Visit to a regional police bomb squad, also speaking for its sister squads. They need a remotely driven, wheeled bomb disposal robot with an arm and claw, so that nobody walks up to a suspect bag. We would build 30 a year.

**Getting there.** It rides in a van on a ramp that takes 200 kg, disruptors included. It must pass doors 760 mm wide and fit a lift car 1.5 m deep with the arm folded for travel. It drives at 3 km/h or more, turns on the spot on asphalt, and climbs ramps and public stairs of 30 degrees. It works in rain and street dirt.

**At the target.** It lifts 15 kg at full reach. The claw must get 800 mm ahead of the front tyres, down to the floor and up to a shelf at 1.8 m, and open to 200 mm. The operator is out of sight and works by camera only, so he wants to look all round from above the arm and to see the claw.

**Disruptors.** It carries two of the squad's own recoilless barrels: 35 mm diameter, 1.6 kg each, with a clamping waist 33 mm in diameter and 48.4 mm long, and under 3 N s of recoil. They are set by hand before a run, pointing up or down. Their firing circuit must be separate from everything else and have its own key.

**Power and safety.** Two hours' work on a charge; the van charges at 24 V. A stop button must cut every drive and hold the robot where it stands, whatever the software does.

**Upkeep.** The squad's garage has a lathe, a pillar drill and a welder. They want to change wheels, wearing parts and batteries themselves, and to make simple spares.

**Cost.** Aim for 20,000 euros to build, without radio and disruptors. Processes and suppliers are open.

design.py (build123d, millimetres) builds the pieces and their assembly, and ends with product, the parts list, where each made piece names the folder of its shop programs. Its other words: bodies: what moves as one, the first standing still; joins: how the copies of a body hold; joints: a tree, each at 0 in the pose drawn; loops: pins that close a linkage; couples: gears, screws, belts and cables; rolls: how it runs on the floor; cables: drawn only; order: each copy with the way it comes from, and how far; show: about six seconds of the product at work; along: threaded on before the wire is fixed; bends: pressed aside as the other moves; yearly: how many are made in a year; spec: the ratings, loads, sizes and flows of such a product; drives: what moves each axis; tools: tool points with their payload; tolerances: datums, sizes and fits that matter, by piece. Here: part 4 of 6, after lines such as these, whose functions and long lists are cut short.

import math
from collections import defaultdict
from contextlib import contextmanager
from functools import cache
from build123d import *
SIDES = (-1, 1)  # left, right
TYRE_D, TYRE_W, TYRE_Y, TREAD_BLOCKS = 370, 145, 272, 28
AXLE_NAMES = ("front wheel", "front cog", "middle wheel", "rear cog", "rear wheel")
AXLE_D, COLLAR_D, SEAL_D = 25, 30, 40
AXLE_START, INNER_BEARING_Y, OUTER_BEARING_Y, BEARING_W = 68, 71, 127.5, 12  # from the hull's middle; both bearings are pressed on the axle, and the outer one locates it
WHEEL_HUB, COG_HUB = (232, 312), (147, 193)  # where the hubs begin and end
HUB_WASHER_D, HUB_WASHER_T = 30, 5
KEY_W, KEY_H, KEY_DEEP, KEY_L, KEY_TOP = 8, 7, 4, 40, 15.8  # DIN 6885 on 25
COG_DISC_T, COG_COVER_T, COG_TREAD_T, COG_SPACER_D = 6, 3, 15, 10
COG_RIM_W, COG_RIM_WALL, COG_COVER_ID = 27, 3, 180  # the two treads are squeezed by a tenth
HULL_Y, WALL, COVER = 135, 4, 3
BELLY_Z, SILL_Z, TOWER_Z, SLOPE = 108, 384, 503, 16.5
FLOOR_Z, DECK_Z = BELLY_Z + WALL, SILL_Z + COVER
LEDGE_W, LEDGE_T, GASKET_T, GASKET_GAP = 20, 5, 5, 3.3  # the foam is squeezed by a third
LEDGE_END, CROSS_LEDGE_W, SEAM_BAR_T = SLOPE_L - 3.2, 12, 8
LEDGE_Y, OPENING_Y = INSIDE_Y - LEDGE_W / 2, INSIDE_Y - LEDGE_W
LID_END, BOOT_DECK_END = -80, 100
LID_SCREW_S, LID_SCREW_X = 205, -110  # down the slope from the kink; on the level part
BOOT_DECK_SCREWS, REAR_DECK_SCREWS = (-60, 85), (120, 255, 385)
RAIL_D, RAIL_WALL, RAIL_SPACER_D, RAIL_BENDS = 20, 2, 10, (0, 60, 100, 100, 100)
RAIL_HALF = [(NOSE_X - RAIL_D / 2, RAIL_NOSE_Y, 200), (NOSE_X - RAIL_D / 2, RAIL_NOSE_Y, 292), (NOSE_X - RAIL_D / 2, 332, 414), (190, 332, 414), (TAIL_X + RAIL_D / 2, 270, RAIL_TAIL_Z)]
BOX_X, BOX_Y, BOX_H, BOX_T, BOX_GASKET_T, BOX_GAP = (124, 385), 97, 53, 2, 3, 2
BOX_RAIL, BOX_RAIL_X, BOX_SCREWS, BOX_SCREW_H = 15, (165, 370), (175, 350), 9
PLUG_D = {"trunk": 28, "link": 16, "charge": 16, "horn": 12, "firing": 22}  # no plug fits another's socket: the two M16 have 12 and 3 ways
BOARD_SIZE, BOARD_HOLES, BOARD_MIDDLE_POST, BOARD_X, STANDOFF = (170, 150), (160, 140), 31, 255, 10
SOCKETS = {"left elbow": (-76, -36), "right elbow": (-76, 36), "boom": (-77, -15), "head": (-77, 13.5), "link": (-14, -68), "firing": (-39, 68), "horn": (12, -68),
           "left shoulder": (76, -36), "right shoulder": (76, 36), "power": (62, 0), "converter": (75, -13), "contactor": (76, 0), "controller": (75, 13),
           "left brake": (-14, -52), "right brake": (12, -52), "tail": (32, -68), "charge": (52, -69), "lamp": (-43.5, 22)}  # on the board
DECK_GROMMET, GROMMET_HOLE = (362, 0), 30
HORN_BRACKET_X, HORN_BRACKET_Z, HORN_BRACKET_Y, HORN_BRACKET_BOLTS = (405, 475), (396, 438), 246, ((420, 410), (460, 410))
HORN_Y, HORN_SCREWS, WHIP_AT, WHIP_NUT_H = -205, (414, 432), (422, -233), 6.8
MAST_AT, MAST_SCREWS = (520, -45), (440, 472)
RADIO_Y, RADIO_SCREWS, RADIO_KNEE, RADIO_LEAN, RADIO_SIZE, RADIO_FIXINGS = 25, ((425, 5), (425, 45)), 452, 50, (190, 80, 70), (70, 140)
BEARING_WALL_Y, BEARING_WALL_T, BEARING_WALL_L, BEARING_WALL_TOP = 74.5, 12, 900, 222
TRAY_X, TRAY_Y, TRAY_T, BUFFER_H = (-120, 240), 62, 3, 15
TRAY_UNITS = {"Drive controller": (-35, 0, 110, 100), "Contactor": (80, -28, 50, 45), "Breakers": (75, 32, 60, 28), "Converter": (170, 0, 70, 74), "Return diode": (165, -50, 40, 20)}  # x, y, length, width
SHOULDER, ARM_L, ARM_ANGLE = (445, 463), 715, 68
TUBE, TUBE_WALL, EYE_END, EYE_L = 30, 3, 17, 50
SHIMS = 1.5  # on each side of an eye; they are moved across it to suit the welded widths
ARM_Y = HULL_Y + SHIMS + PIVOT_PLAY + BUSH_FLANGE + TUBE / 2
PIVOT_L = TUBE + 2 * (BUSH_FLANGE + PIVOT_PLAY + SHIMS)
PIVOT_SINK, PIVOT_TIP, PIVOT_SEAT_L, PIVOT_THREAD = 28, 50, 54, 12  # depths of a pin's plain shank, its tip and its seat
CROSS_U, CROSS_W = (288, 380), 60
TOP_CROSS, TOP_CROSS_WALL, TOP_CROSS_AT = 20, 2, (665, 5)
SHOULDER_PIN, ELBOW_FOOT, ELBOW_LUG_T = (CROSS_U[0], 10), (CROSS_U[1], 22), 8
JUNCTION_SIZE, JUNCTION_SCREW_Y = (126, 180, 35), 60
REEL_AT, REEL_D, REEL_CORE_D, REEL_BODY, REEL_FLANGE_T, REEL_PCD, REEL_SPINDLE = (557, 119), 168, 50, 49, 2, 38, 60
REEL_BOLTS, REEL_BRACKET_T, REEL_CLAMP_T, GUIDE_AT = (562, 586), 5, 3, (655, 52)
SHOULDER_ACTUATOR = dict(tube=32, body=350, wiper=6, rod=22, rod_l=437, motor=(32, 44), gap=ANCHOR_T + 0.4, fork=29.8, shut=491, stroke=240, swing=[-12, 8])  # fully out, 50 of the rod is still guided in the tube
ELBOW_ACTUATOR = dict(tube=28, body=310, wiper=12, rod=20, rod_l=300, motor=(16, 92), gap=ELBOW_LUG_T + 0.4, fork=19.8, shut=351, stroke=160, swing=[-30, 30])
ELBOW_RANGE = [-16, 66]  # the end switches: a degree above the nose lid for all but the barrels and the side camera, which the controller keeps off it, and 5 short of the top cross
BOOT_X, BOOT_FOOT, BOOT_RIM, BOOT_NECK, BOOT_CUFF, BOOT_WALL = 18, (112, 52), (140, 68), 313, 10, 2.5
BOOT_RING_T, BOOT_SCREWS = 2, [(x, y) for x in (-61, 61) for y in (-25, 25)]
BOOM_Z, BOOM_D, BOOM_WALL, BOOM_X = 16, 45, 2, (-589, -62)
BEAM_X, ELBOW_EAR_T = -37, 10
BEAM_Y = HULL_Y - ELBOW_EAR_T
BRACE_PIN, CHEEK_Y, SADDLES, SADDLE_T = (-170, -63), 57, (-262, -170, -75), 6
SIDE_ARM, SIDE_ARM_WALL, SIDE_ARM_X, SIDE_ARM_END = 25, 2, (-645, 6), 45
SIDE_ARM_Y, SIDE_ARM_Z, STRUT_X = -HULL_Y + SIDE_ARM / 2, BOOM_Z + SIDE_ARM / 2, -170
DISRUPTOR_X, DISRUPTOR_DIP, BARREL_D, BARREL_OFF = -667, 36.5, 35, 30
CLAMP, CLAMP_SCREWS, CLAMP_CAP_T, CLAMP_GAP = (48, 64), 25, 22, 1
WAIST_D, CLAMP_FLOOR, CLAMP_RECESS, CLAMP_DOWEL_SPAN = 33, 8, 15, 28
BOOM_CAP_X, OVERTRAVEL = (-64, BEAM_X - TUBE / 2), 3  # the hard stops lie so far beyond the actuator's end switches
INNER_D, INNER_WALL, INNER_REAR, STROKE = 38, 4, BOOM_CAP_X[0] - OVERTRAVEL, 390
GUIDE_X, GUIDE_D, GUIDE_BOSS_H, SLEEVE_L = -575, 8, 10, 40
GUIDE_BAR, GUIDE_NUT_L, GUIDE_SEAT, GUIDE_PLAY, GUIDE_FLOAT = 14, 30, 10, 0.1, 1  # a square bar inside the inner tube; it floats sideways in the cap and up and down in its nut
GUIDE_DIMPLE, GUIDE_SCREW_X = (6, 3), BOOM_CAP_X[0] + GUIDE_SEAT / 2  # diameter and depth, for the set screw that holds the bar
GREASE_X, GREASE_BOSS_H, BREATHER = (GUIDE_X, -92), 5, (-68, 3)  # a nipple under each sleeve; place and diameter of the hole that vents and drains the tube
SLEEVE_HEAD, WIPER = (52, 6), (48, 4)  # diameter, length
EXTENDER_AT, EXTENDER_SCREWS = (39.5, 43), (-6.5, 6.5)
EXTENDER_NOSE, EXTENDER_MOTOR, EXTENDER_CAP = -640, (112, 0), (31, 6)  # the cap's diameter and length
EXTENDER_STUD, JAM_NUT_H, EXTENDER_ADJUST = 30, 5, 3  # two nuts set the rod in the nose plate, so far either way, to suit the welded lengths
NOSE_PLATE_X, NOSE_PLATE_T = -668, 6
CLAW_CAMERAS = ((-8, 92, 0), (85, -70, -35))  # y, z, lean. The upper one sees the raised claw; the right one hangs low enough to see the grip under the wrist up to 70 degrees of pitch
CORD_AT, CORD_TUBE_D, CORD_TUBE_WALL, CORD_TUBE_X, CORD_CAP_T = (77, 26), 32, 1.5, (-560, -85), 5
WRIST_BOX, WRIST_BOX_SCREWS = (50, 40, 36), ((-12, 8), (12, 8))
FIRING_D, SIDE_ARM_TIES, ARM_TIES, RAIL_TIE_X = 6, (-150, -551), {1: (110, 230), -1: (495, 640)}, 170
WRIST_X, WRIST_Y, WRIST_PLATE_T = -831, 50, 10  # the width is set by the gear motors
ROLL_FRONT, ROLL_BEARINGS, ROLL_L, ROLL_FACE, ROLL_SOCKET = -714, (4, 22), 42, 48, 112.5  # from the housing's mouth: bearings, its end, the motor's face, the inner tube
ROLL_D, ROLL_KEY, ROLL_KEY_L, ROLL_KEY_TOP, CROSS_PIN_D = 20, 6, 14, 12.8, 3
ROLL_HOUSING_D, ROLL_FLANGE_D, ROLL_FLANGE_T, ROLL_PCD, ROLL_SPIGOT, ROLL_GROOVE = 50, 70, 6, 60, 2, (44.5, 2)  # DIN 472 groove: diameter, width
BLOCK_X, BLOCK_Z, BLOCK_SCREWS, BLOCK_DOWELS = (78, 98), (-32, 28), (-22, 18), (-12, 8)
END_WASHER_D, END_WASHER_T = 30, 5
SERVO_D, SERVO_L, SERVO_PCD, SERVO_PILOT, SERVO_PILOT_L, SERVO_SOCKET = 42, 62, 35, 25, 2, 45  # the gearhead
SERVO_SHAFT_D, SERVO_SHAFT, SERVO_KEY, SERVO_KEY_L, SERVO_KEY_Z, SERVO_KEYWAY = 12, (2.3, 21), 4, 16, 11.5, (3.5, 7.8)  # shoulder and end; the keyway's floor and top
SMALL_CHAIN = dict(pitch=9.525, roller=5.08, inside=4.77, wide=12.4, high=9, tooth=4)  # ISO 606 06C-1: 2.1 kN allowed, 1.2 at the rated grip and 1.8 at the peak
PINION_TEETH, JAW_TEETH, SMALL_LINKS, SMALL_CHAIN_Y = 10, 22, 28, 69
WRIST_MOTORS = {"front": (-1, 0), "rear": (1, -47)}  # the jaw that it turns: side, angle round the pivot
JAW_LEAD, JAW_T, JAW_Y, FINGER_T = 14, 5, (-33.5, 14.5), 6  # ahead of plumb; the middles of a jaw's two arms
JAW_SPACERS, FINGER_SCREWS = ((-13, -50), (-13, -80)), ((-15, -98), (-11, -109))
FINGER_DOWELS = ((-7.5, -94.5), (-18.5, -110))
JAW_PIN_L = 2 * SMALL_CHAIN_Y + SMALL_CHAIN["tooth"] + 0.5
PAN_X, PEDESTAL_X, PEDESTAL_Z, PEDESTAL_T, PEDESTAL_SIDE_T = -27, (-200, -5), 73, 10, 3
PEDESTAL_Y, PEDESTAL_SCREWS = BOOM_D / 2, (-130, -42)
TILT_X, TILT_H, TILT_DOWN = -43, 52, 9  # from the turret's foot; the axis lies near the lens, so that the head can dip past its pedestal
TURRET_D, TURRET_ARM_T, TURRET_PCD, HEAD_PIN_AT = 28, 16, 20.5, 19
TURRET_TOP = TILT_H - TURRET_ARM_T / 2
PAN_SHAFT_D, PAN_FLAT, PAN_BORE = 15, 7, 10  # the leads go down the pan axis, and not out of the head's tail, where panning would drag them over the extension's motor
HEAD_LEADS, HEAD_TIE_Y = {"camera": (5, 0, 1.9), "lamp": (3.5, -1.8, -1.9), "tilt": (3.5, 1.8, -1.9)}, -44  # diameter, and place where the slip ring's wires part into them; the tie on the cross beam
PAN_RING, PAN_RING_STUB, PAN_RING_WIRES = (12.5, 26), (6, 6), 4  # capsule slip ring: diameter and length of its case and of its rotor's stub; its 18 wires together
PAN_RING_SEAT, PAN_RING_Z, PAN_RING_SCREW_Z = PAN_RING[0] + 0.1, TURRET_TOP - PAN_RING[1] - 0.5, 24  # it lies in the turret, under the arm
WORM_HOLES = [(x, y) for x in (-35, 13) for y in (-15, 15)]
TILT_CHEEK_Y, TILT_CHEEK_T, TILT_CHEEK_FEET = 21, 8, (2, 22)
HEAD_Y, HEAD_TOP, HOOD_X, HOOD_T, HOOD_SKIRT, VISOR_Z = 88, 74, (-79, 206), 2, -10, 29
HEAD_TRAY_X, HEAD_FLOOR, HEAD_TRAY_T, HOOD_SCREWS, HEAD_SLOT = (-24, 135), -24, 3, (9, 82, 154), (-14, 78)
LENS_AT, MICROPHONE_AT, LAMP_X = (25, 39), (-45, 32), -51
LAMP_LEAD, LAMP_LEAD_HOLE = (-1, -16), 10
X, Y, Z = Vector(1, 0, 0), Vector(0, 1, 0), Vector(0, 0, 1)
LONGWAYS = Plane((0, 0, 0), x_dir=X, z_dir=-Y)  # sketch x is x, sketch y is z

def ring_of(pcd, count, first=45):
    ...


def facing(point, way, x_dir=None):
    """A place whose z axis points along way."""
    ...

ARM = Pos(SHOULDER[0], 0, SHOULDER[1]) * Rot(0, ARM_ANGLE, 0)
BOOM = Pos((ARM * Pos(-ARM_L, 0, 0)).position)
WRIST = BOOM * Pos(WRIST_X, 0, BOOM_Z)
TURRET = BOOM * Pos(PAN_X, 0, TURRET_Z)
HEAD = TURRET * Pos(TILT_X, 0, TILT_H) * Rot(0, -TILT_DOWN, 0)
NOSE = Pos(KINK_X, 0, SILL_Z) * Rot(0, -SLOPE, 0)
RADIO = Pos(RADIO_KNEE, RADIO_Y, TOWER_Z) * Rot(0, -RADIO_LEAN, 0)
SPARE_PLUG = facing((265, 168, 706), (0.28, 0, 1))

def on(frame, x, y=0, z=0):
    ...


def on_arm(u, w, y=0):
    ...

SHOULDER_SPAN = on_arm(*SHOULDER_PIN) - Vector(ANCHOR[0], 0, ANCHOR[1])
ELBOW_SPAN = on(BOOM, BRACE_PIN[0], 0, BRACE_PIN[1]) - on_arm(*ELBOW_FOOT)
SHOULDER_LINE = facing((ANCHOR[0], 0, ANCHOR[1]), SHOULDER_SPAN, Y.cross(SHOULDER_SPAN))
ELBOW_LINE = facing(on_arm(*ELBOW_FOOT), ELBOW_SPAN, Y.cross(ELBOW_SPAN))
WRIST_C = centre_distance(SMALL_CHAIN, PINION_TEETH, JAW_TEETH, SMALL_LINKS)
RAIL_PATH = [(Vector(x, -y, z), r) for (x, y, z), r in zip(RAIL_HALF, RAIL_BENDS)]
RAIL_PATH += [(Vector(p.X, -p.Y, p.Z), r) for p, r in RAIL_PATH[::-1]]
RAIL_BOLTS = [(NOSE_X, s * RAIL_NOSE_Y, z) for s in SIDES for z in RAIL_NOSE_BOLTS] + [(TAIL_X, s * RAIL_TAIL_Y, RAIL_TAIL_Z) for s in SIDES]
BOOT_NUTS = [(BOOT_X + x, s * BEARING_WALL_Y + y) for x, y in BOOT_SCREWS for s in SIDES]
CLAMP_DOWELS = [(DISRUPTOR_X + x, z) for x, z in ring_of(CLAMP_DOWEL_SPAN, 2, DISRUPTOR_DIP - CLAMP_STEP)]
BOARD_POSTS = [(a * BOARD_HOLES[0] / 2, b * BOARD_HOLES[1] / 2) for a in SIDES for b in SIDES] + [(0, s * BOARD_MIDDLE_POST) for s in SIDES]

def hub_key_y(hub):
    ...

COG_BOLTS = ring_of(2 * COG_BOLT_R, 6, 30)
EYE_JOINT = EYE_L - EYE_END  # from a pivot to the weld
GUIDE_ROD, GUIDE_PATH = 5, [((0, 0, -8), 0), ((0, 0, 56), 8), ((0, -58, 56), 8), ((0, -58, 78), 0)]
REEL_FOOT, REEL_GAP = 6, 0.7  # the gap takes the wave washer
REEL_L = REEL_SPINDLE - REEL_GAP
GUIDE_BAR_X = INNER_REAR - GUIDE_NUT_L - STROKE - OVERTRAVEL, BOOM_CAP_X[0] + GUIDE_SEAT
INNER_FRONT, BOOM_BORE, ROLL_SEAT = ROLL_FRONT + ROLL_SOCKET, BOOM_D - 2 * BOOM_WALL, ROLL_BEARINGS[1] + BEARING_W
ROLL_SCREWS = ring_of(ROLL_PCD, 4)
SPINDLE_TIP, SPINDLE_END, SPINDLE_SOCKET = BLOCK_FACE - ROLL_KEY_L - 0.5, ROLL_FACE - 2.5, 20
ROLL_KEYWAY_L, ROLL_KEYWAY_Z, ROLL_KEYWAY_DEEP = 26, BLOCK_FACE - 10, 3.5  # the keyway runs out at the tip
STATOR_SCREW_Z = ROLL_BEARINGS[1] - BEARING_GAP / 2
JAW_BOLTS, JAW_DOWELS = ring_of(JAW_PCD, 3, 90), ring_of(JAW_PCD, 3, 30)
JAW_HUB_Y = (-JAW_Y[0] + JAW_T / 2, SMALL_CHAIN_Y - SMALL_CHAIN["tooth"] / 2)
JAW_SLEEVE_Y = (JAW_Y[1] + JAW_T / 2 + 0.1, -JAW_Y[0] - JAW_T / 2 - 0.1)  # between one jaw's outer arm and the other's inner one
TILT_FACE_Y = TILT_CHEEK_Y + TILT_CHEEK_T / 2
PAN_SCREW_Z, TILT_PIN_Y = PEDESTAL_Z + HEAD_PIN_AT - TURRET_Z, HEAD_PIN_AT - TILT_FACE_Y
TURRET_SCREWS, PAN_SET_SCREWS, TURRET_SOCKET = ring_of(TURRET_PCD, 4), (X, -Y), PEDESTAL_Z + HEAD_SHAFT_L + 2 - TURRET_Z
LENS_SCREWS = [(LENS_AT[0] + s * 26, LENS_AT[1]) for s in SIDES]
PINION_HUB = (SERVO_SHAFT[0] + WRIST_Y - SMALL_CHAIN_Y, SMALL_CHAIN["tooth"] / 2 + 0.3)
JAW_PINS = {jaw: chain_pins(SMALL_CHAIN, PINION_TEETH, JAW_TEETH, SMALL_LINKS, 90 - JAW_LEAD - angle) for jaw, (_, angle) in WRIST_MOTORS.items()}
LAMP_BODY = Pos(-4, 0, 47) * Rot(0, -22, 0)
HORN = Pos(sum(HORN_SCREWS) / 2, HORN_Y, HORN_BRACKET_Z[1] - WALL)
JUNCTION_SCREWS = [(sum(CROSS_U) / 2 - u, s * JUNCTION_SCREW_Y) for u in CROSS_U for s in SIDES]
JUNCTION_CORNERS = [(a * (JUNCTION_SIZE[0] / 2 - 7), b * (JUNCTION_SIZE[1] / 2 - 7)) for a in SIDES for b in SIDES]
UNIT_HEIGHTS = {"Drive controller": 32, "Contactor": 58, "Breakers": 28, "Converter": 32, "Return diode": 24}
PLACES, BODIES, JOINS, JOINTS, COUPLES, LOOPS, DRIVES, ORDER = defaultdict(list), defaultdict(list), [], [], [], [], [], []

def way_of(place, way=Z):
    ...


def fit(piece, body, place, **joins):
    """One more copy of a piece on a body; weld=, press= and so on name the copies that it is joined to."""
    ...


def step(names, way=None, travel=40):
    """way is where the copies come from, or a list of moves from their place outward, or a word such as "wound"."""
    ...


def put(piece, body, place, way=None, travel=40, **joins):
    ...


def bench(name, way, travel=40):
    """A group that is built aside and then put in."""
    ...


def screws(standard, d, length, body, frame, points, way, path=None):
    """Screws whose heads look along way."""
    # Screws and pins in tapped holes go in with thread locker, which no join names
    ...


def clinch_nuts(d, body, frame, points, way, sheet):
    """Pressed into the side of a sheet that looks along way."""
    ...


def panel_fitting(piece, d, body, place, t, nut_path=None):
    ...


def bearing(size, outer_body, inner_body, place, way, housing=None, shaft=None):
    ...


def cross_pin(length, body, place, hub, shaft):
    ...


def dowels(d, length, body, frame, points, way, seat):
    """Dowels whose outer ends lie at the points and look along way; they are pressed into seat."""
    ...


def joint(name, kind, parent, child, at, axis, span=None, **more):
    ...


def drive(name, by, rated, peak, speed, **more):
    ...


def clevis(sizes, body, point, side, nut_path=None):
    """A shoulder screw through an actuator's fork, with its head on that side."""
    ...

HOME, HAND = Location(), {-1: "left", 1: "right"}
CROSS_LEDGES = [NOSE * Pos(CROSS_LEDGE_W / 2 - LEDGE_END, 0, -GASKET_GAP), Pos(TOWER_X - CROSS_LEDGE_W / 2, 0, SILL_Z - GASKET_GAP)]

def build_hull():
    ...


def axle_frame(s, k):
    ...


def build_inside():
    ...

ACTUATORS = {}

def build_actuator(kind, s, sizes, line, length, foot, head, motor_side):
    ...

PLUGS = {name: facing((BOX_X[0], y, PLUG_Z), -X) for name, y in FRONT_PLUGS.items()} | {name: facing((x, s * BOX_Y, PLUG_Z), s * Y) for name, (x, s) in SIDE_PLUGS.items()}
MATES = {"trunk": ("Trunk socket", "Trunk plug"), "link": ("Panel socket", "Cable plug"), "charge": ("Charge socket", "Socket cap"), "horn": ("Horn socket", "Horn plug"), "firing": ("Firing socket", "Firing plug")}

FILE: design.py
def close_decks():
    for s in SIDES:
        put("Deck gasket", "hull", Pos(0, s * LEDGE_Y, SILL_Z - GASKET_GAP), Z, glue=[f"Ledge-{(s + 3) // 2}"])
        put("Nose gasket", "hull", NOSE * Pos(0, s * LEDGE_Y, -GASKET_GAP), Z, glue=[f"Ledge-{(s + 3) // 2}"])
    for k, place in enumerate(CROSS_LEDGES, 1):
        put("Cross gasket", "hull", place, way_of(place), glue=[f"Cross ledge-{k}"])
    with bench("boot deck", SHOULDER_SPAN, 540):
        deck = put("Boot deck", "hull", Pos(0, 0, SILL_Z))
        clinch_nuts(4, "hull", Pos(0, 0, SILL_Z), BOOT_NUTS, -Z, deck)
        for edge in (Pos(LID_END, 0, SILL_Z) * Rot(0, 0, 180), Pos(BOOT_DECK_END, 0, SILL_Z)):
            bar = put("Seam bar", "hull", edge, -Z, weld=[deck])
            put("Cross gasket", "hull", edge * Pos(CROSS_LEDGE_W / 2, 0, -GASKET_GAP), Z, glue=[bar])
    for s in SIDES:
        put("Boot", "hull", Pos(0, s * BEARING_WALL_Y, 0) * SHOULDER_LINE, SHOULDER_SPAN, 540)
        put("Boot ring", "hull", ring := Pos(BOOT_X, s * BEARING_WALL_Y, DECK_Z + 0.8 * BOOT_WALL), SHOULDER_SPAN, 540)
        screws("ISO7380", 4, 10, "hull", ring, [(x, y, BOOT_RING_T) for x, y in BOOT_SCREWS], Z)
    with bench("rear deck", [6 * Z, 320 * Y]):
        deck = put("Rear deck", "hull", Pos(0, 0, SILL_Z))
        for s in SIDES:
            put("Box rail", "hull", Pos(0, s * (BOX_Y - BOX_T - 0.1 - BOX_RAIL / 2), DECK_Z), Z, weld=[deck])
        step([fit("Standoff M3x10", "hull", Pos(BOARD_X + x, y, SILL_Z), press=[deck]) for x, y in BOARD_POSTS], -Z, 15)
        put("Grommet", "hull", Pos(*DECK_GROMMET, DECK_Z), Z, 10)
        put("Control board", "hull", Pos(BOARD_X, 0, SILL_Z + STANDOFF), Z)
        screws("ISO7380", 3, 8, "hull", HOME, [(BOARD_X + x, y, SILL_Z + STANDOFF + 1.6) for x, y in BOARD_POSTS], Z)
        put("Box gasket", "hull", Pos(sum(BOX_X) / 2, 0, DECK_Z), Z, glue=[deck])
        with bench("deck box", Z, 60):
            box = put("Deck box", "hull", Pos(0, 0, DECK_Z))
            put("Box front", "hull", Pos(BOX_X[0], 0, DECK_Z), -X, weld=[box])
            put("Box back", "hull", Pos(BOX_X[1] - BOX_T, 0, DECK_Z), X, weld=[box])
            for name, place in PLUGS.items():
                panel_fitting(MATES[name][0], PLUG_D[name], "hull", place, BOX_T)
        for s in SIDES:
            screws("ISO7380", 4, 10, "hull", HOME, [(x, s * BOX_Y, DECK_Z + BOX_SCREW_H) for x in BOX_SCREWS], s * Y)
    screws("ISO7380", 5, 12, "hull", HOME, [(x, s * LEDGE_Y, DECK_Z) for x in BOOT_DECK_SCREWS + REAR_DECK_SCREWS for s in SIDES], Z)
    for name, place in PLUGS.items():
        put(MATES[name][1], "hull", place, way_of(place), 10)
    put("Nose lid", "hull", HOME, Z)
    step([fit("Wing screw", "hull", Pos(LID_SCREW_X, s * LEDGE_Y, DECK_Z)) for s in SIDES], Z, 15)
    step([fit("Wing screw", "hull", NOSE * Pos(-LID_SCREW_S, s * LEDGE_Y, COVER)) for s in SIDES], way_of(NOSE), 15)


TYRES = []


def build_wheels():
    for s, k in [(s, k) for s in SIDES for k in (1, 3, 0, 2, 4)]:
        body, frame, hub = f"{HAND[s]} {AXLE_NAMES[k]}", axle_frame(s, k), COG_HUB if k % 2 else WHEEL_HUB
        put("Key 8x7x40", body, frame * Pos(AXLE_D / 2 - KEY_DEEP, 0, hub_key_y(hub)), way_of(frame, X), 10)
        if k % 2:
            with bench(body, s * Y, 60):
                boss = put("Cog hub", body, frame * Pos(0, 0, hub[0]))
                back = hub[1] - COG_DISC_T - COG_RIM_W
                disc = put("Cog disc", body, frame * Pos(0, 0, hub[1] - COG_DISC_T), s * Y, weld=[boss])
                rim = put("Cog rim", body, frame * Pos(0, 0, back), -s * Y, 60, weld=[disc])
                for z in (COG_RIM_W + 1 - COG_TREAD_T, -1):
                    put("Cog tread", body, frame * Pos(0, 0, back + z), -s * Y, 60, glue=[rim])
                step([fit("Spacer 10x27", body, frame * Pos(x, y, back)) for x, y in COG_BOLTS], -s * Y)
                put("Cog cover", body, frame * Pos(0, 0, back - COG_COVER_T), -s * Y)
                screws("ISO10642", 6, 45, body, frame, [(x, y, hub[1]) for x, y in COG_BOLTS], Z)
                step([fit("Lock nut M6", body, frame * facing((x, y, back - COG_COVER_T), -Z)) for x, y in COG_BOLTS], -s * Y, 12)
        else:
            TYRES.append([body, fit("Tyre", body, frame * Pos(0, 0, TYRE_Y))])
            step([TYRES[-1][1], fit("Rim", body, frame * Pos(0, 0, TYRE_Y))], s * Y, 110)
        put("Hub washer", body, frame * Pos(0, 0, hub[1]), s * Y)
        screws("ISO4017", 10, 25, body, frame, [(0, 0, hub[1] + HUB_WASHER_T)], Z)


def pivot_pin(body, point, s):
    face = facing(point + s * HULL_Y * Y, s * Y)
    put("Shims 20", body, face, Z, 60)
    put("Shims 20", body, face * Pos(0, 0, PIVOT_L - SHIMS), s * Y, 20)
    put("Pivot pin", body, face, s * Y, PIVOT_L + PIVOT_TIP + 5)


def build_lower_arm():
    along, back = way_of(ARM, -X), way_of(ARM)
    with bench("lower arm", SHOULDER_SPAN, 120):
        rails, eyes, crosses = {}, [], []
        rails[-1] = put("Arm rail", "lower arm", facing(on_arm(EYE_JOINT, 0, -ARM_Y), along, back))
        top = put("Top cross", "lower arm", facing(on_arm(*TOP_CROSS_AT, TUBE / 2 - ARM_Y), Y, -along), Y, weld=[rails[-1]])  # MIG
        rails[1] = put("Arm rail", "lower arm", facing(on_arm(EYE_JOINT, 0, ARM_Y), along, back), Y, weld=[top])
        for s in SIDES:
            for u, way in ((0, along), (ARM_L, -along)):
                eyes.append((put("Arm eye", "lower arm", facing(on_arm(u, 0, s * ARM_Y), way, back), -way, weld=[rails[s]]), on_arm(u, 0, s * ARM_Y)))
        for u, piece, pin, y in zip(CROSS_U, ("Shoulder lug", "Elbow lug"), (SHOULDER_PIN, ELBOW_FOOT), (BEARING_WALL_Y, CHEEK_Y)):
            with bench(f"cross {u}", back):
                crosses.append(put("Arm cross", "lower arm", facing(on_arm(u, CROSS_W, -ARM_Y), Y, back)))
                for s in SIDES:
                    put("Arm stub", "lower arm", facing(on_arm(u, TUBE / 2, s * ARM_Y), back, s * Y), -back, weld=[crosses[-1], rails[s]])
                    put(piece, "lower arm", ARM * Pos(-u, s * y, pin[1]), -back, weld=crosses[-1:])
        for eye, point in eyes:
            for s in SIDES:
                put("Flanged bush 20", "lower arm", facing(point + s * TUBE / 2 * Y, s * Y), s * Y, 15, press=[eye])
        step([fit("Rivet nut M5", "lower arm", JUNCTION * facing(p, -Z), press=[crosses[k // 2]]) for k, p in enumerate(JUNCTION_SCREWS)], back, 15)  # set with a bulge behind the wall
        put("Junction box", "lower arm", JUNCTION, back)
        screws("ISO7380", 5, 12, "lower arm", JUNCTION, [(x, y, 3) for x, y in JUNCTION_SCREWS], Z)
        put("Junction box lid", "lower arm", JUNCTION * Pos(0, 0, JUNCTION_SIZE[2] - 3), back)
        screws("ISO7380", 4, 12, "lower arm", JUNCTION, [(x, y, JUNCTION_SIZE[2]) for x, y in JUNCTION_CORNERS], Z)
    joint("shoulder", "hinge", "hull", "lower arm", ARM.position, Y, [30 - ARM_ANGLE, 80 - ARM_ANGLE])
    drive("shoulder", ACTUATORS["shoulder", -1][:2], 1400, 1600, 3)  # both actuators together, 3 kN each on a lever of 235 or more; only the left one is named
    for s in SIDES:
        pivot_pin("hull", ARM.position, s)
        clevis(SHOULDER_ACTUATOR, f"{HAND[s]} shoulder rod", on_arm(*SHOULDER_PIN, s * BEARING_WALL_Y), -s)
    for s in SIDES:
        build_actuator("elbow", s, ELBOW_ACTUATOR, Pos(0, s * CHEEK_Y, 0) * ELBOW_LINE, ELBOW_SPAN.length, "lower arm", "boom", -1)


JUNCTION = ARM * Pos(-sum(CROSS_U) / 2, 0, CROSS_W + TUBE / 2)
ROLL = BOOM * facing((ROLL_FRONT, 0, BOOM_Z), X, -Z)
CORD = BOOM * Pos(0, *CORD_AT)
EYES = [BOOM * Pos(NOSE_PLATE_X, y, z) * Rot(lean, 0, 0) for y, z, lean in CLAW_CAMERAS]
REEL = facing(on_arm(*REEL_AT, TUBE / 2 - ARM_Y), -Y)


def build_boom():
    axis = BOOM * Pos(0, 0, BOOM_Z)
    with bench("boom", Z, 120):
        tube = put("Boom tube", "boom", axis)
        put("Guide boss", "boom", guide := axis * facing((GUIDE_X, BOOM_D / 2, 0), Y), Y, weld=[tube])
        lid = put("Boom cap", "boom", axis * facing((BOOM_CAP_X[0], 0, 0), X, -Y), X, weld=[tube])
        greasers = [axis * facing((x, 0, -BOOM_D / 2), -Z) for x in GREASE_X]
        step([fit("Grease boss", "boom", greaser, weld=[tube]) for greaser in greasers], -Z)
        saddles = [put("Saddle", "boom", axis * Pos(x, 0, 0), -Z, weld=[tube]) for x in SADDLES]
        cheeks = [put("Cheek", "boom", BOOM * Pos(0, s * CHEEK_Y, 0), s * Y, weld=saddles) for s in SIDES]
        beam = put("Cross beam", "boom", BOOM * facing((BEAM_X, -BEAM_Y, BOOM_Z - TUBE / 2), Y), X, weld=[*cheeks, lid])
        ears = []
        for s in SIDES:
            with bench(f"{HAND[s]} elbow ear", s * Y):
                ears.append(put("Elbow ear", "boom", BOOM * Pos(0, s * (HULL_Y - ELBOW_EAR_T / 2), 0) * Rot(90 + 90 * s, 0, 0), weld=[beam]))
                put("Elbow boss", "boom", BOOM * facing(s * BEAM_Y * Y, -s * Y), -s * Y, weld=ears[-1:])
        for s in SIDES:
            put("Pedestal side", "boom", BOOM * Pos(0, s * (PEDESTAL_Y + PEDESTAL_SIDE_T / 2), 0), Z, weld=[tube, beam])
        strut = put("Strut", "boom", BOOM * facing((STRUT_X, -CHEEK_Y - ELBOW_LUG_T / 2, BOOM_Z + TOP_CROSS / 2), -Y), -Y, weld=cheeks[:1])
        side_arm = BOOM * facing((SIDE_ARM_X[0], SIDE_ARM_Y, SIDE_ARM_Z), X, Z)
        arm = put("Side arm", "boom", side_arm, Z, weld=[strut, beam, ears[0]])
        put("Side arm end", "boom", side_arm, -X, weld=[arm])
        with bench("cord tube", Y):
            sheath = put("Cord tube", "boom", CORD * facing((CORD_TUBE_X[0], 0, 0), X), weld=cheeks[1:])
            put("Cord cap", "boom", cap := CORD * facing((CORD_TUBE_X[1], 0, 0), X), X, weld=[sheath])
        put("Gland M12", "boom", cap * Pos(0, 0, CORD_CAP_T), X, 15)
        step([fit("Grease nipple", "boom", greaser * Pos(0, 0, GREASE_BOSS_H)) for greaser in greasers], -Z, 10)
        put("Tube plug", "boom", side_arm * Pos(0, 0, SIDE_ARM_X[1] - SIDE_ARM_X[0]), X, 20, press=[arm])  # its ribs stand 0.5 proud of the bore
    # With the lower arm under 48 degrees, the elbow goes no lower than 8 down, so that the side camera clears the nose, and the disruptors clear the guard rail and the nose in every setting of their clamps.
    # The controller reads both joints' Hall counts, and stops whichever would enter that corner; raising stays free.
    joint("elbow", "hinge", "lower arm", "boom", BOOM.position, Y, ELBOW_RANGE)
    drive("elbow", ACTUATORS["elbow", -1][:2], 700, 800, 4)  # both together, 5 kN each, up to 50 degrees; at the top the lever gives 380 N m and the load asks 280
    for s in SIDES:
        pivot_pin("boom", BOOM.position, s)
        clevis(ELBOW_ACTUATOR, f"{HAND[s]} elbow rod", on(BOOM, BRACE_PIN[0], s * CHEEK_Y, BRACE_PIN[1]), s)
    build_disruptors()
    with bench("extension", -X, 560):
        inner = put("Inner tube", "extension", axis)
        can = put("Motor can", "extension", ROLL, -X, weld=[inner])
        put("Nose plate", "extension", axis * Pos(NOSE_PLATE_X, 0, 0), -X, weld=[can])
        with bench("front sleeve", X, 560):
            sleeve = put("Front sleeve", "boom", mouth := axis * facing((BOOM_X[0], 0, 0), X, -Z))
            put("Tube wiper", "boom", mouth * Pos(0, 0, -SLEEVE_HEAD[1]), -X, 10, press=[sleeve])
        sleeve = put("Rear sleeve", "extension", end := axis * facing((INNER_REAR, 0, 0), X), X, 50)
        with bench("guide", X, 460):
            put("Guide bar", "boom", axis)
            put("Fender washer M8", "boom", tip := axis * facing((GUIDE_BAR_X[0], 0, 0), -X), -X)
            screws("ISO7380", 8, 16, "boom", tip, [(0, 0, 2)], Z)
            nut = put("Guide nut", "extension", end, X, 50)
        for s in SIDES:
            put("Spring pin 3x12", "extension", end * Pos(s * (BOOM_BORE / 2 - 6.6), 0, -SLEEVE_L / 2), s * Y, 15, press=[sleeve, inner, nut])
        build_roll()
        put("Wrist box", "extension", CORD * Pos(NOSE_PLATE_X + NOSE_PLATE_T, 0, 0), Y, 60)
        screws("ISO7380", 4, 12, "extension", CORD, [(NOSE_PLATE_X, y, z) for y, z in WRIST_BOX_SCREWS], -X)
        for piece, eye in zip(("Claw camera", "Side camera"), EYES):
            put(piece, "extension", eye, -X)
            screws("ISO7380", 5, 12, "extension", eye, [(NOSE_PLATE_T, 0, 0)], X)
        build_wrist()
    put("Guide pin", "boom", guide * Pos(0, 0, GUIDE_BOSS_H), Y, 25)  # with it and the set screw out, the extension draws out with both sleeves and the bar
    screws("ISO4026", 5, 16, "boom", axis, [(GUIDE_SCREW_X, 0, GUIDE_DIMPLE[1] + 0.3 - GUIDE_BAR / 2 - 16)], -Z)
    line, seat = BOOM * Pos(0, *EXTENDER_AT), NOSE_PLATE_X + NOSE_PLATE_T
    with bench("extension actuator", [25 * X, 90 * Z]):
        step(extender := [fit("Extension actuator", "boom", line), fit("Extension actuator rod", "extension", line * facing((seat + JAM_NUT_H + EXTENDER_ADJUST, 0, 0), X)),
                          fit("Extension actuator motor", "boom", line * facing((EXTENDER_MOTOR[0], -17.5, EXTENDER_MOTOR[1]), -Y, X.rotate(Axis.Y, 30))), fit("Extension actuator cap", "boom", line * facing((EXTENDER_NOSE, 0, 0), X))])
        put("Thin nut M10", "extension", line * facing((seat, 0, 0), X), -X, 30)
    screws("ISO4762", 6, 40, "boom", BOOM, [(BEAM_X + x, EXTENDER_AT[0], BOOM_Z - TUBE) for x in EXTENDER_SCREWS], -Z)
    put("Lock nut M10", "extension", line * facing((NOSE_PLATE_X, 0, 0), -X), -X, 20)
    joint("extension", "slide", "boom", "extension", on(axis, BOOM_X[0]), -X, [0, STROKE])
    drive("extension", extender[:2], 1000, 1300, 15)


MOTOR_PLUGS = []


def servo(kind, body, turns, face, socket_turn, key_turn):
    """A gear motor, whose socket and key are turned so far about its shaft. It comes from behind its face."""
    case, shaft = face * Rot(0, 0, socket_turn), face * Rot(0, 0, key_turn)
    MOTOR_PLUGS.append(case * facing((0, SERVO_D / 2, -SERVO_SOCKET), Y))
    with bench(f"gear motor {len(MOTOR_PLUGS)}", way_of(face, -Z)):
        step(motor := [fit(f"{kind} motor", body, case), fit(f"{kind} motor shaft", turns, shaft)])
        put("Key 4x4x16", turns, shaft * Pos(SERVO_KEYWAY[0], 0, SERVO_KEY_Z), way_of(shaft, X), 8)
    return motor


def build_roll():
    """Four screws free the housing with the whole wrist, and the motor behind it."""
    with bench("roll drive", -X, 170):
        put("Motor plate", "extension", ROLL)
        motor = servo("Roll", "extension", "wrist", ROLL * Pos(0, 0, ROLL_FACE) * Rot(180, 0, 0), 180, 0)
        screws("ISO7380", 4, 16, "extension", ROLL, [(x, y, ROLL_L - ROLL_SPIGOT) for x, y in ring_of(SERVO_PCD, 4)], -Z)
    put("Motor plug", "extension", MOTOR_PLUGS[-1], Y, 15)
    with bench("roll housing", -X):
        housing = put("Roll housing", "extension", ROLL)
        with bench("roll spindle", -X, 60):
            spindle = put("Roll spindle", "wrist", ROLL)
            bearing(6004, "extension", "wrist", ROLL * Pos(0, 0, ROLL_BEARINGS[1]), [-75 * X], housing, spindle)
            put("Bearing spacer", "wrist", ROLL * Pos(0, 0, ROLL_BEARINGS[0] + BEARING_W), -X, 70)
            bearing(6004, "extension", "wrist", ROLL * Pos(0, 0, ROLL_BEARINGS[0]), [-60 * X], housing, spindle)
        put("Circlip 42", "extension", ROLL * Pos(0, 0, ROLL_BEARINGS[0] - 1.75), -X, 45, snap=[housing])
    screws("ISO4762", 5, 16, "extension", ROLL, [(x, y, ROLL_L - ROLL_FLANGE_T) for x, y in ROLL_SCREWS], -Z)
    step([fit("Slip ring stator", "extension", ROLL), fit("Slip ring rotor", "wrist", ROLL)], -X, 60)
    screws("ISO7380", 3, 6, "extension", ROLL, [(ROLL_HOUSING_D / 2 + 2, 0, STATOR_SCREW_Z)], X)
    joint("wrist roll", "hinge", "extension", "wrist", ROLL.position, X, after={"extension": 200})  # the controller keeps the rolled claw clear of the disruptors
    drive("wrist roll", motor, 20, 30, 36)  # the full load, held crosswise in the claw, asks 17 N m

def build_wrist():
    put("Key 6x6x14", "wrist", ROLL * Pos(ROLL_D / 2 - ROLL_KEYWAY_DEEP, 0, SPINDLE_TIP + ROLL_KEY_L), -X, 20)
    with bench("wrist block", -X):
        seat = put("Wrist block", "wrist", WRIST)
        for s in SIDES:
            dowels(5, 20, "wrist", WRIST, [(sum(BLOCK_X) / 2, s * (WRIST_Y + WRIST_PLATE_T), z) for z in BLOCK_DOWELS], s * Y, seat)
    put("End washer", "wrist", WRIST * facing((BLOCK_X[0] + END_WASHER_T, 0, 0), -X), -X)
    screws("ISO10642", 8, 20, "wrist", WRIST, [(BLOCK_X[0], 0, 0)], -X)
    front = WRIST * Rot(0, JAW_LEAD, 0) * LONGWAYS.location
    jaws, motors, pinions, hubs = {"front": front, "rear": front * Rot(0, 180, 0)}, {}, {}, {}

    def wrist_side(jaw):
        s, angle = WRIST_MOTORS[jaw]
        inside, turn = WRIST * Pos(0, s * WRIST_Y, 0) * LONGWAYS.location, -s * JAW_PINS[jaw][1]
        face = inside * Rot(0, 0, angle) * Pos(WRIST_C, 0, 0) * Rot(90 + 90 * s, 0, 0)
        with bench(f"{HAND[s]} wrist plate", s * Y, 125):
            plate = put(f"Wrist plate {HAND[s]}", "wrist", inside)
            put("Bush 20x10", "wrist", face * Pos(0, 0, SERVO_PILOT_L), s * Y, 15, press=[plate])
            ring = bearing(6810, "wrist", f"{jaw} jaw", jaws[jaw] * Pos(0, 0, WRIST_Y), -s * Y, plate)[1]
            hubs[jaw] = put("Jaw hub", f"{jaw} jaw", jaws[jaw] * Pos(0, 0, JAW_HUB_Y[0]), -s * Y, press=[ring])
            motors[jaw] = servo("Jaw", "wrist", f"{jaw} jaw motor", face, -90 * (jaw == "rear"), turn)
            screws("ISO7380", 4, 16, "wrist", face, [(x, y, WRIST_PLATE_T) for x, y in ring_of(SERVO_PCD, 4)], Z)
        screws("ISO7380", 6, 25, "wrist", WRIST, [(sum(BLOCK_X) / 2, s * (WRIST_Y + WRIST_PLATE_T), z) for z in BLOCK_SCREWS], s * Y)
        put("Angled plug" if jaw == "front" else "Motor plug", "wrist", MOTOR_PLUGS[-1] * Rot(0, 0, -90), way_of(MOTOR_PLUGS[-1]), 15)
        pinions[jaw] = face * Rot(0, 0, turn) * Pos(0, 0, SMALL_CHAIN_Y - WRIST_Y)
        joint(f"{jaw} jaw motor", "hinge", "wrist", f"{jaw} jaw motor", face.position, Y)

    def build_jaw(jaw):
        body, frame = f"{jaw} jaw", jaws[jaw]
        for k, (y, out) in enumerate(zip(JAW_Y, (Z, -Z))):
            with bench(f"{body} arm {k + 1}", way_of(frame, out)):
                finger = put("Finger", body, place := frame * Pos(-y * Z - out * (JAW_T + FINGER_T) / 2))
                put("Finger pad", body, place, way_of(frame, (1, 1, 0)), 15, glue=[finger])
                dowels(4, 10, body, place, [Vector(p) + out * (10 - FINGER_T / 2) for p in FINGER_DOWELS], out, finger)
                put("Jaw arm", body, frame * Pos(0, 0, -y), way_of(frame, out))
                screws("ISO7380", 4, 10, body, frame, [Vector(a, b, -y) + out * JAW_T / 2 for a, b in FINGER_SCREWS], out)
            if not k:
                step([fit("Jaw spacer", body, frame * Pos(a, b, JAW_T / 2 - JAW_Y[1])) for a, b in JAW_SPACERS], way_of(frame, -Z))
            screws("ISO7380", 5, 12, body, frame, [Vector(a, b, -y) + out * JAW_T / 2 for a, b in JAW_SPACERS], out)

    wrist_side("front")
    with bench("jaws", -X, 100):
        build_jaw("front")
        with bench("rear jaw", way_of(front, X), 130):
            build_jaw("rear")
        step([fit("Jaw sleeve", "rear jaw", frame * Pos(0, 0, JAW_SLEEVE_Y[0])) for frame in jaws.values()], Z)
    wrist_side("rear")
    for jaw, axis in (("rear", "wrist pitch"), ("front", "claw")):
        (s, angle), frame, outside = WRIST_MOTORS[jaw], jaws[jaw], JAW_HUB_Y[1] + SMALL_CHAIN["tooth"]
        dowels(4, 40, f"{jaw} jaw", frame, [(x, y, outside) for x, y in JAW_DOWELS], Z, hubs[jaw])
        wheel = put("Jaw sprocket", f"{jaw} jaw", frame * Pos(0, 0, JAW_HUB_Y[1]), s * Y)
        screws("ISO7380", 4, 40, f"{jaw} jaw", frame, [(x, y, outside) for x, y in JAW_BOLTS], Z)
        pinion = put("Pinion", f"{jaw} jaw motor", pinions[jaw], s * Y)
        put("Fender washer M4", f"{jaw} jaw motor", end := pinions[jaw] * Pos(0, 0, PINION_HUB[1]), s * Y)
        screws("ISO7380", 4, 8, f"{jaw} jaw motor", end, [(0, 0, 1.25)], Z)
        chain = put(f"{jaw.capitalize()} jaw chain", "wrist", WRIST * Pos(0, s * SMALL_CHAIN_Y, 0) * LONGWAYS.location * Rot(0, 0, angle), "wound")
        COUPLES.append({"follows": f"{jaw} jaw motor", "drive": axis, "between": [pinion, wheel], "belt": chain})
    put("Jaw pin", "rear jaw", WRIST * facing((0, -JAW_PIN_L / 2, 0), Y), -Y, JAW_PIN_L + 10)
    for s in SIDES:
        put("Fender washer M6", "rear jaw", WRIST * facing((0, s * JAW_PIN_L / 2, 0), s * Y), s * Y)
        screws("ISO7380", 6, 12, "rear jaw", WRIST, [(0, s * (JAW_PIN_L / 2 + 1.5), 0)], s * Y)
    joint("wrist pitch", "hinge", "wrist", "rear jaw", WRIST.position, Y, [0, 180])
    joint("claw", "hinge", "rear jaw", "front jaw", WRIST.position, Y, [0, 165])  # the controller keeps pitch and claw together under 200
    drive("wrist pitch", motors["rear"], 40, 60, 16)  # 20 N m x 22 / 10 x 0.91
    drive("claw", motors["front"], 40, 60, 16, **{"with": "wrist pitch"})


def build_head():
    pan, level = BOOM * Pos(PAN_X, 0, PEDESTAL_Z), TURRET * Pos(TILT_X, 0, TILT_H)
    with bench("pan drive", Z, 60):
        top = put("Pedestal top", "boom", pan)
        put("Flanged bush 20", "boom", pan * Pos(0, 0, PEDESTAL_T), Z, 20, press=[top])
        step(pan_motor := [fit("Pan motor", "boom", pan), fit("Pan motor shaft", "turret", pan)], -Z)
        screws("ISO7380", 4, 16, "boom", pan, [(x, y, PEDESTAL_T) for x, y in WORM_HOLES], Z)
    for s in SIDES:
        screws("ISO7380", 5, 10, "boom", BOOM, [(x, s * (PEDESTAL_Y + PEDESTAL_SIDE_T), PEDESTAL_Z + PEDESTAL_T / 2) for x in PEDESTAL_SCREWS], s * Y)
    with bench("head", Z, 60):
        put("Turret", "turret", TURRET)
        step([fit("Pan slip ring case", "turret", ring := TURRET * Pos(0, 0, PAN_RING_Z)), rotor := fit("Pan slip ring rotor", "boom", ring)], Z)
        put("Tipped set screw", "turret", TURRET * facing((0, PAN_RING[0] / 2, PAN_RING_SCREW_Z), Y), Y, 15)
        arm = put("Turret arm", "turret", TURRET, Z)
        screws("ISO4762", 4, 25, "turret", TURRET, [(x, y, TURRET_TOP + TURRET_ARM_T) for x, y in TURRET_SCREWS], Z)
        put("Lead bush", "turret", TURRET * Pos(0, 0, TURRET_TOP), Z, 25, press=[arm])  # its mouth is stopped with neutral-cure silicone, which holds the wires and keeps spray off the slip ring
        with bench("tilt drive", -Y):
            put("Motor cheek", "head", HEAD * Pos(0, -TILT_CHEEK_Y, 0))
            face = HEAD * facing((0, -TILT_FACE_Y, 0), Y, -X)
            step(tilt_motor := [fit("Head motor", "head", face), fit("Head motor shaft", "turret", shaft := level * facing((0, -TILT_FACE_Y, 0), Y, Z))], -Y)
            screws("ISO7380", 4, 12, "head", face, [(x, y, TILT_CHEEK_T) for x, y in WORM_HOLES], Z)
        cross_pin(14, "turret", shaft * Pos(0, 0, HEAD_PIN_AT), arm, tilt_motor[1])
        put("Dowel 8x20", "turret", level * facing((0, TILT_FACE_Y, 0), -Y), Y, 25, glue=[arm])  # with retaining compound
        with bench("tilt bearing", Y):
            cheek = put("Bearing cheek", "head", HEAD * Pos(0, TILT_CHEEK_Y, 0))
            put("Flanged bush 8", "head", HEAD * facing((0, TILT_FACE_Y - TILT_CHEEK_T, 0), -Y), -Y, 15, press=[cheek])
        with bench("camera tray", way_of(HEAD, -Z), 130):
            tray = put("Camera tray", "head", HEAD * Pos(0, 0, HEAD_FLOOR))
            for s in SIDES:
                clinch_nuts(4, "head", HEAD, [(x, s * (HEAD_Y - HOOD_T - HEAD_TRAY_T), 0) for x in HOOD_SCREWS], -s * Y, tray)
        screws("ISO7380", 4, 10, "head", HEAD, [(x, s * TILT_CHEEK_Y, HEAD_FLOOR) for x in TILT_CHEEK_FEET for s in SIDES], -Z)
        panel_fitting("Microphone", 12, "head", HEAD * facing((HEAD_TRAY_X[0], *MICROPHONE_AT), -X), HEAD_TRAY_T)
        put("Zoom camera", "head", HEAD * facing((HEAD_TRAY_X[0] + HEAD_TRAY_T, *LENS_AT), -X), [way_of(HEAD, X) * 32, way_of(HEAD) * 70])
        screws("ISO7380", 3, 8, "head", HEAD, [(HEAD_TRAY_X[0], a, b) for a, b in LENS_SCREWS], -X)
        with bench("hood", way_of(HEAD), 100):
            hood = put("Camera hood", "head", HEAD)
            step([fit("Hood gasket", "head", HEAD * Pos(x - s * HEAD_TRAY_T / 2, 0, HEAD_TOP - HOOD_T), glue=[hood]) for s, x in zip(SIDES, HEAD_TRAY_X)], way_of(HEAD, -Z), 100)
            put("Small grommet", "head", HEAD * Pos(*LAMP_LEAD, HEAD_TOP), way_of(HEAD), 10)
            step([fit("Lamp", "head", lamp := HEAD * Pos(LAMP_X, 0, HEAD_TOP)), fit("Lamp glass", "head", lamp * LAMP_BODY * Pos(-27.5, 0, 0))], way_of(HEAD), 25)
            put("Lock nut M8", "head", lamp * facing((0, 0, -HOOD_T), -Z), way_of(HEAD, -Z), 20)
        for s in SIDES:
            screws("ISO7380", 4, 8, "head", HEAD, [(x, s * HEAD_Y, 0) for x in HOOD_SCREWS], s * Y)
    for way in PAN_SET_SCREWS:
        screws("ISO4026", 5, 5, "turret", TURRET, [way * (PAN_FLAT + 5) + PAN_SCREW_Z * Z], way)
    put("Lead tube", "boom", BOOM, "threaded", press=[rotor])  # it goes on the rotor at the bench, and down the shaft as the head is lowered
    joint("camera pan", "hinge", "boom", "turret", TURRET.position, Z, [-178, 178])
    # Within 10 degrees of straight ahead the head has from 20 degrees up to 70 down, where the visor meets the pedestal, and at 80 to 90 degrees of pan its whole range. Elsewhere it has 5 up to 45 down.
    # With the elbow above 50, the reel, its guide and the mast aerial leave it 10 to 30 down at every pan beyond those 10 degrees.
    # The controller reads pan, tilt and elbow, keeps the head within that, and tilts it clear before the elbow passes 50.
    joint("camera tilt", "hinge", "turret", "head", HEAD.position, Y, [TILT_DOWN - 94, TILT_DOWN + 20])
    drive("camera pan", pan_motor, 5, 10, 20)
    drive("camera tilt", tilt_motor, 5, 10, 20)


def build_disruptors():
    aim = -X.rotate(Axis.Y, -DISRUPTOR_DIP)
    dowels(5, 40, "boom", BOOM, [(x, SIDE_ARM_Y + 20, SIDE_ARM_Z + z) for x, z in CLAMP_DOWELS], Y, "Side arm end-1")
    for s in SIDES:
        base = BOOM * facing((DISRUPTOR_X, SIDE_ARM_Y + s * SIDE_ARM / 2, SIDE_ARM_Z), s * Y, aim)
        put("Clamp base", "boom", base, s * Y)
        screws("ISO7380", 8, 20, "boom", base, [(0, 0, CLAMP_FLOOR)], Z)
        put("Disruptor", "boom", base * facing((0, 0, BARREL_OFF), -X), over := [20 * s * Y, 250 * aim.rotate(Axis.Y, 90)])
        put("Clamp cap", "boom", base * Pos(0, 0, BARREL_OFF), over)
        step([fit("Wing screw M6x35", "boom", base * Pos(0, a * CLAMP_SCREWS, BARREL_OFF + CLAMP_GAP + CLAMP_CAP_T) * Rot(0, 0, 60)) for a in SIDES], s * Y)


def build_fittings():
    inside = TUBE / 2 - ARM_Y
    with bench("reel", way_of(ARM), 60):
        bracket = put("Reel bracket", "lower arm", ARM * Pos(0, inside + REEL_BRACKET_T, 0))
        put("Cable guide", "lower arm", ARM * Pos(-GUIDE_AT[0], inside - GUIDE_ROD / 2, GUIDE_AT[1]), -Y, weld=[bracket])
        with bench("spool", -Y):
            core = put("Reel core", "reel", REEL)
            for z, way in ((REEL_FOOT, -Z), (REEL_FOOT + REEL_BODY, Z)):
                put("Reel flange", "reel", REEL * facing((0, 0, z), way), way_of(REEL, way))
                screws("ISO7380", 4, 10, "reel", REEL, [Vector(x, y, z) + way * REEL_FLANGE_T for x, y in ring_of(REEL_PCD, 3, 0)], way)
            put("Reel cable", "reel", REEL * Pos(0, 0, REEL_FOOT), "wound")
        put("Wave washer M12", "lower arm", REEL * Pos(0, 0, REEL_L), -Y)
        put("Shoulder screw 12x60", "lower arm", REEL, -Y, 85)
        put("Lock nut M10", "lower arm", REEL * facing((0, 0, -REEL_BRACKET_T), -Z), Y, 20)
    put("Reel clamp", "lower arm", ARM * facing((-sum(REEL_BOLTS) / 2, inside - TUBE, 0), -Y), -Y)
    screws("ISO7380", 6, 45, "lower arm", ARM, [(-u, inside - TUBE - REEL_CLAMP_T, 0) for u in REEL_BOLTS], -Y)
    step([fit("Lock nut M6", "lower arm", facing(on_arm(u, 0, inside + REEL_BRACKET_T), Y)) for u in REEL_BOLTS], Y, 12)
    joint("reel", "hinge", "lower arm", "reel", REEL.position, Y, holds_by=["Wave washer M12-1", core])
    with bench("radio", Z):
        put("Radio bracket", "hull", HOME)
        put("Radio", "hull", RADIO * Pos(0, 0, WALL), way_of(RADIO))
        screws("ISO7380", 5, 10, "hull", RADIO, [(s, 0, 0) for s in RADIO_FIXINGS], -Z)
    screws("ISO7380", 5, 10, "hull", HOME, [(x, y, TOWER_Z + WALL) for x, y in RADIO_SCREWS], Z)
    with bench("mast", Z, 20):
        put("Mast bracket", "hull", Pos(0, MAST_AT[1], TOWER_Z))
        put("Mast aerial", "hull", Pos(*MAST_AT, TOWER_Z + WALL), Z)
        put("Lock nut M10", "hull", facing((*MAST_AT, TOWER_Z), -Z), -Z, 20)
    screws("ISO7380", 5, 10, "hull", HOME, [(x, MAST_AT[1], TOWER_Z + WALL) for x in MAST_SCREWS], Z)
    step([fit("Side arm tie", "boom", BOOM * facing((x, SIDE_ARM_Y, SIDE_ARM_Z), -X, -Y), tie=["Side arm-1"]) for x in SIDE_ARM_TIES], "tied")
    step([fit("Arm tie", "lower arm", facing(on_arm(u, 0, s * ARM_Y), way_of(ARM, X), s * Y), tie=[f"Arm rail-{(s + 3) // 2}"]) for s, us in ARM_TIES.items() for u in us], "tied")
    put("Beam tie", "boom", BOOM * facing((BEAM_X, HEAD_TIE_Y, BOOM_Z - TUBE / 2), Y, Z), "tied", tie=["Cross beam-1", "Lead tube-1"])
    put("Rail tie", "hull", facing((RAIL_TIE_X, -RAIL_HALF[3][1], RAIL_HALF[3][2]), X, -Z), "tied", tie=["Guard rail-1"])
    put("Spare plug", "lower arm", SPARE_PLUG, -X)


def build_rail_and_horn():
    with bench("horn bracket", -Y):
        bracket = put("Horn bracket", "hull", HOME)
        put("Nut M8", "hull", Pos(*WHIP_AT, HORN_BRACKET_Z[1]), Z, weld=[bracket])
    for s in SIDES:
        screws("ISO7380", 6, 12, "hull", HOME, [(x, s * HULL_Y - WALL * (s < 0), z) for x, z in HORN_BRACKET_BOLTS], s * Y)  # on the right they only close the holes
    put("Horn", "hull", HORN, -Y, 120)
    screws("ISO7380", 5, 10, "hull", HOME, [(x, HORN_Y, HORN_BRACKET_Z[1]) for x in HORN_SCREWS], Z)
    with bench("guard rail", Z, 320):
        rail = put("Guard rail", "hull", HOME)
        for way in (-X, X):
            step([fit("Spacer 10x20", "hull", facing(bolt, way), weld=[rail]) for bolt in RAIL_BOLTS if bolt[0] * way.X > 0], way, 25)  # the bolts can't crush the tube
        step([fit("Rail plug", "hull", facing(point, -Z), press=[rail]) for point, _ in (RAIL_PATH[0], RAIL_PATH[-1])], -Z, 15)  # their ribs stand 0.5 proud of the bore
    for way in (-X, X):
        screws("ISO7380", 6, 30, "hull", HOME, [Vector(bolt) + RAIL_D * way for bolt in RAIL_BOLTS if bolt[0] * way.X > 0], way)


build_hull()
build_inside()
close_decks()
build_wheels()
build_lower_arm()
build_rail_and_horn()
build_boom()
build_head()
build_fittings()
put("Whip aerial", "hull", Pos(*WHIP_AT, HORN_BRACKET_Z[1] + WHIP_NUT_H), Z, 15)


def copies(piece, shape):
    return [place * shape for place in PLACES[piece]]


# ======== Cables
#
# Rails
#   24 V, 35 Ah: two batteries in series, through the 125 A fuse on the plus post; 16 mm2.
#   24 V switched: behind the contactor. It feeds the drive controller (2 x 60 A), and the control board by the self-resetting 50 A breaker and 6 mm2. All the board's loads together take 38 A.
#     A diode across the contactor leads what the motors generate back to the batteries once it has opened, and a surge diode on the board takes the spike.
#   24 V standing: ahead of the contactor, by the 5 A breaker, for the converter, the key and the charging socket on the deck box (3 A).
#   12 V, 3 A: from the converter, which the key turns on, for the board's logic, the cameras and the radio; video stays on after a stop.
#   5 V, 0.2 A: from the board's regulator, for its microcontroller, the line drivers, the shunts' amplifiers, the Hall sensors and the head's angle sensors.
# Loads and inputs
#   Drive motors, 38 A, 60 at peak: the drive controller, by two cores of 6 mm2 each. The board commands it by a serial lead.
#   Their brakes, 0.6 A each: a 1 A fuse and a switch each on the board, behind the two contacts of the brake relay, which part them from the switched rail even while a rolling robot keeps that up.
#   Lamp, 1.5 A: a fuse and a switch on the board.
#   Shoulder and elbow actuators, 7 A at full force, cut off at 8: a 10 A fuse, a reversing relay, a MOSFET and a shunt with its amplifier (4 V at 8 A) each; two cores of 1 mm2, and three for the Hall sensor. The end switches are in the actuators.
#     The elbow's cut-off follows its lever, which the controller knows from the Hall count, so that a snagged claw meets no more than the drive's peak torque:
#     2.3 kN each at the bottom of the lift, 2.55 at 0 degrees, 3.15 at 20, 4.2 at 38, and the whole 8 A from 50. The counts are kept while it is off, and the end switches set them anew.
#     The shoulder is also cut off once its current shows a load in the claw that would ask more than that of the elbow's actuators. Lowering stays free.
#   Extension, 2 A, and pan and tilt, 0.8 A: a 3 A fuse and a DRV8871 each. The pan's ring sensor and the tilt's potentiometer go to analogue inputs.
#   Roll and jaw motors, 1.2 A, 1.8 at peak: steady 24 V by a 7 A fuse, and an RS-485 bus, through trunk, junction box, coiled cord and wrist box; the jaws' through the slip ring.
#     Each one's driver limits its torque, lifts its brake by an output of its own, and reports the absolute angle of its shaft.
#     A jaw's pinion makes less than two turns: the controller keeps the turn, and proves it by shutting the claw.
#   Cameras and microphone: 12 V and their signals pass the board to the link socket, whose data pairs are RS-422 with surge diodes. The radio's lead goes there, or a tether in its place.
#     The zoom camera takes zoom and focus from the wrist's RS-485 bus, by the head's socket and its own lead.
#     The head's leads cross the pan axis by a slip ring of 18 ways, 2 A each: two a pole for the lamp and for the 12 V, and one each for video, its screen, microphone, the bus's pair, the tilt motor's two cores and its potentiometer's three.
#     The radio's amplifier feeds the horn. The spare lead on the right rail takes an aiming camera. The reel holds a firing line for charges that the claw lays, and joins nothing on the robot.
#   Stop button and key switch: in series with a 3 A fuse, ahead of the coils of the contactor (0.25 A) and the brake relay, so that either cuts every drive and drops the brakes, whatever the firmware does.
# Firing: a cartridge asks 1 A. With 3.5 ohm of cartridge and lead it gets 1.25 A from batteries that are run down to 21 V; a short takes 2 A at 26 V. The barrels are fired in turn.
#   Behind key and stop button lie, in series, the arming key on the tail, an arm relay that breaks both poles, and for each barrel a 13 ohm wirewound resistor and a fire relay.
#   The robot drives with all of them open. The arm relay holds only while the controller sends it pulses, and the fire relays' coils get their supply through it.
#   At rest each cartridge's two cores are joined to each other and to nothing else. They leave by a socket of their own, in a screened lead that shares nothing with the trunk.

CABLES = []
RED, DARK, GREY, YELLOW, BROWN = "red rubber", "black rubber", "#b9bcc0 rubber", "#f2c500 rubber", "#7a3b34 rubber"


def run(body, frame, *points):
    return [(body, on(frame, *p)) for p in points]


def cable(d, finish, corners, widest=300):
    """A cable that is laid round corners (body, point) in the widest arcs that fit."""
    spots = [p for _, p in corners]
    ways = [(b - a).normalized() for a, b in zip(spots, spots[1:])]
    turns = [0, *[math.tan(math.radians(a.get_angle(b)) / 2) + 0.01 for a, b in zip(ways, ways[1:])], 0]
    radii = [min(widest, (b - a).length / (s + t + 1e-6)) for a, b, s, t in zip(spots, spots[1:], turns, turns[1:])]
    through = [(corners[0][0], spots[0], ways[0])]
    for k in range(1, len(ways)):
        reach = min(radii[k - 1:k + 1]) * turns[k]
        through += [(corners[k][0], point, way) for point, way in ((spots[k] - ways[k - 1] * reach, ways[k - 1]), (spots[k] + ways[k] * reach, ways[k])) if (point - through[-1][1]).length > d]
    through[len(through) - ((spots[-1] - through[-1][1]).length < d):] = [(corners[-1][0], spots[-1], ways[-1])]
    CABLES.append({"d": d, "finish": finish, "through": [[body, list(point), list(way)] for body, point, way in through]})


def in_hull(*points):
    return run("hull", HOME, *points)


def terminal(unit, end, y=0, rise=0):
    x0, y0, length, _ = TRAY_UNITS[unit]
    return x0 + end * (length / 2 - 10), y0 + y, FLOOR_Z + BUFFER_H + TRAY_T + UNIT_HEIGHTS[unit] + 7 + rise


def off(unit, end, y, rise):
    """Straight up from a terminal on the tray."""
    return in_hull(terminal(unit, end, y), terminal(unit, end, y, rise))


def socket(name, rise=32):
    x, y = SOCKETS[name]
    return in_hull((BOARD_X + x, y, SILL_Z + STANDOFF + 1.6), (BOARD_X + x, y, SILL_Z + STANDOFF + rise))


GROMMET_WAYS = dict(zip(("left brake", "stop", "key", "arm", "right brake", "right shoulder", "plus", "minus", "left shoulder", "converter", "contactor", "controller"), ring_of(18, 9, 260) + ring_of(6.4, 3, 180)))
UNDER_DECK = 367


def down_from(name, way=None):
    """From a socket on the board through the deck's grommet."""
    spot = Vector(DECK_GROMMET) + Vector(GROMMET_WAYS[way or name])
    return socket(name, 38) + in_hull((spot.X, spot.Y, SILL_Z + STANDOFF + 38), (spot.X, spot.Y, UNDER_DECK))
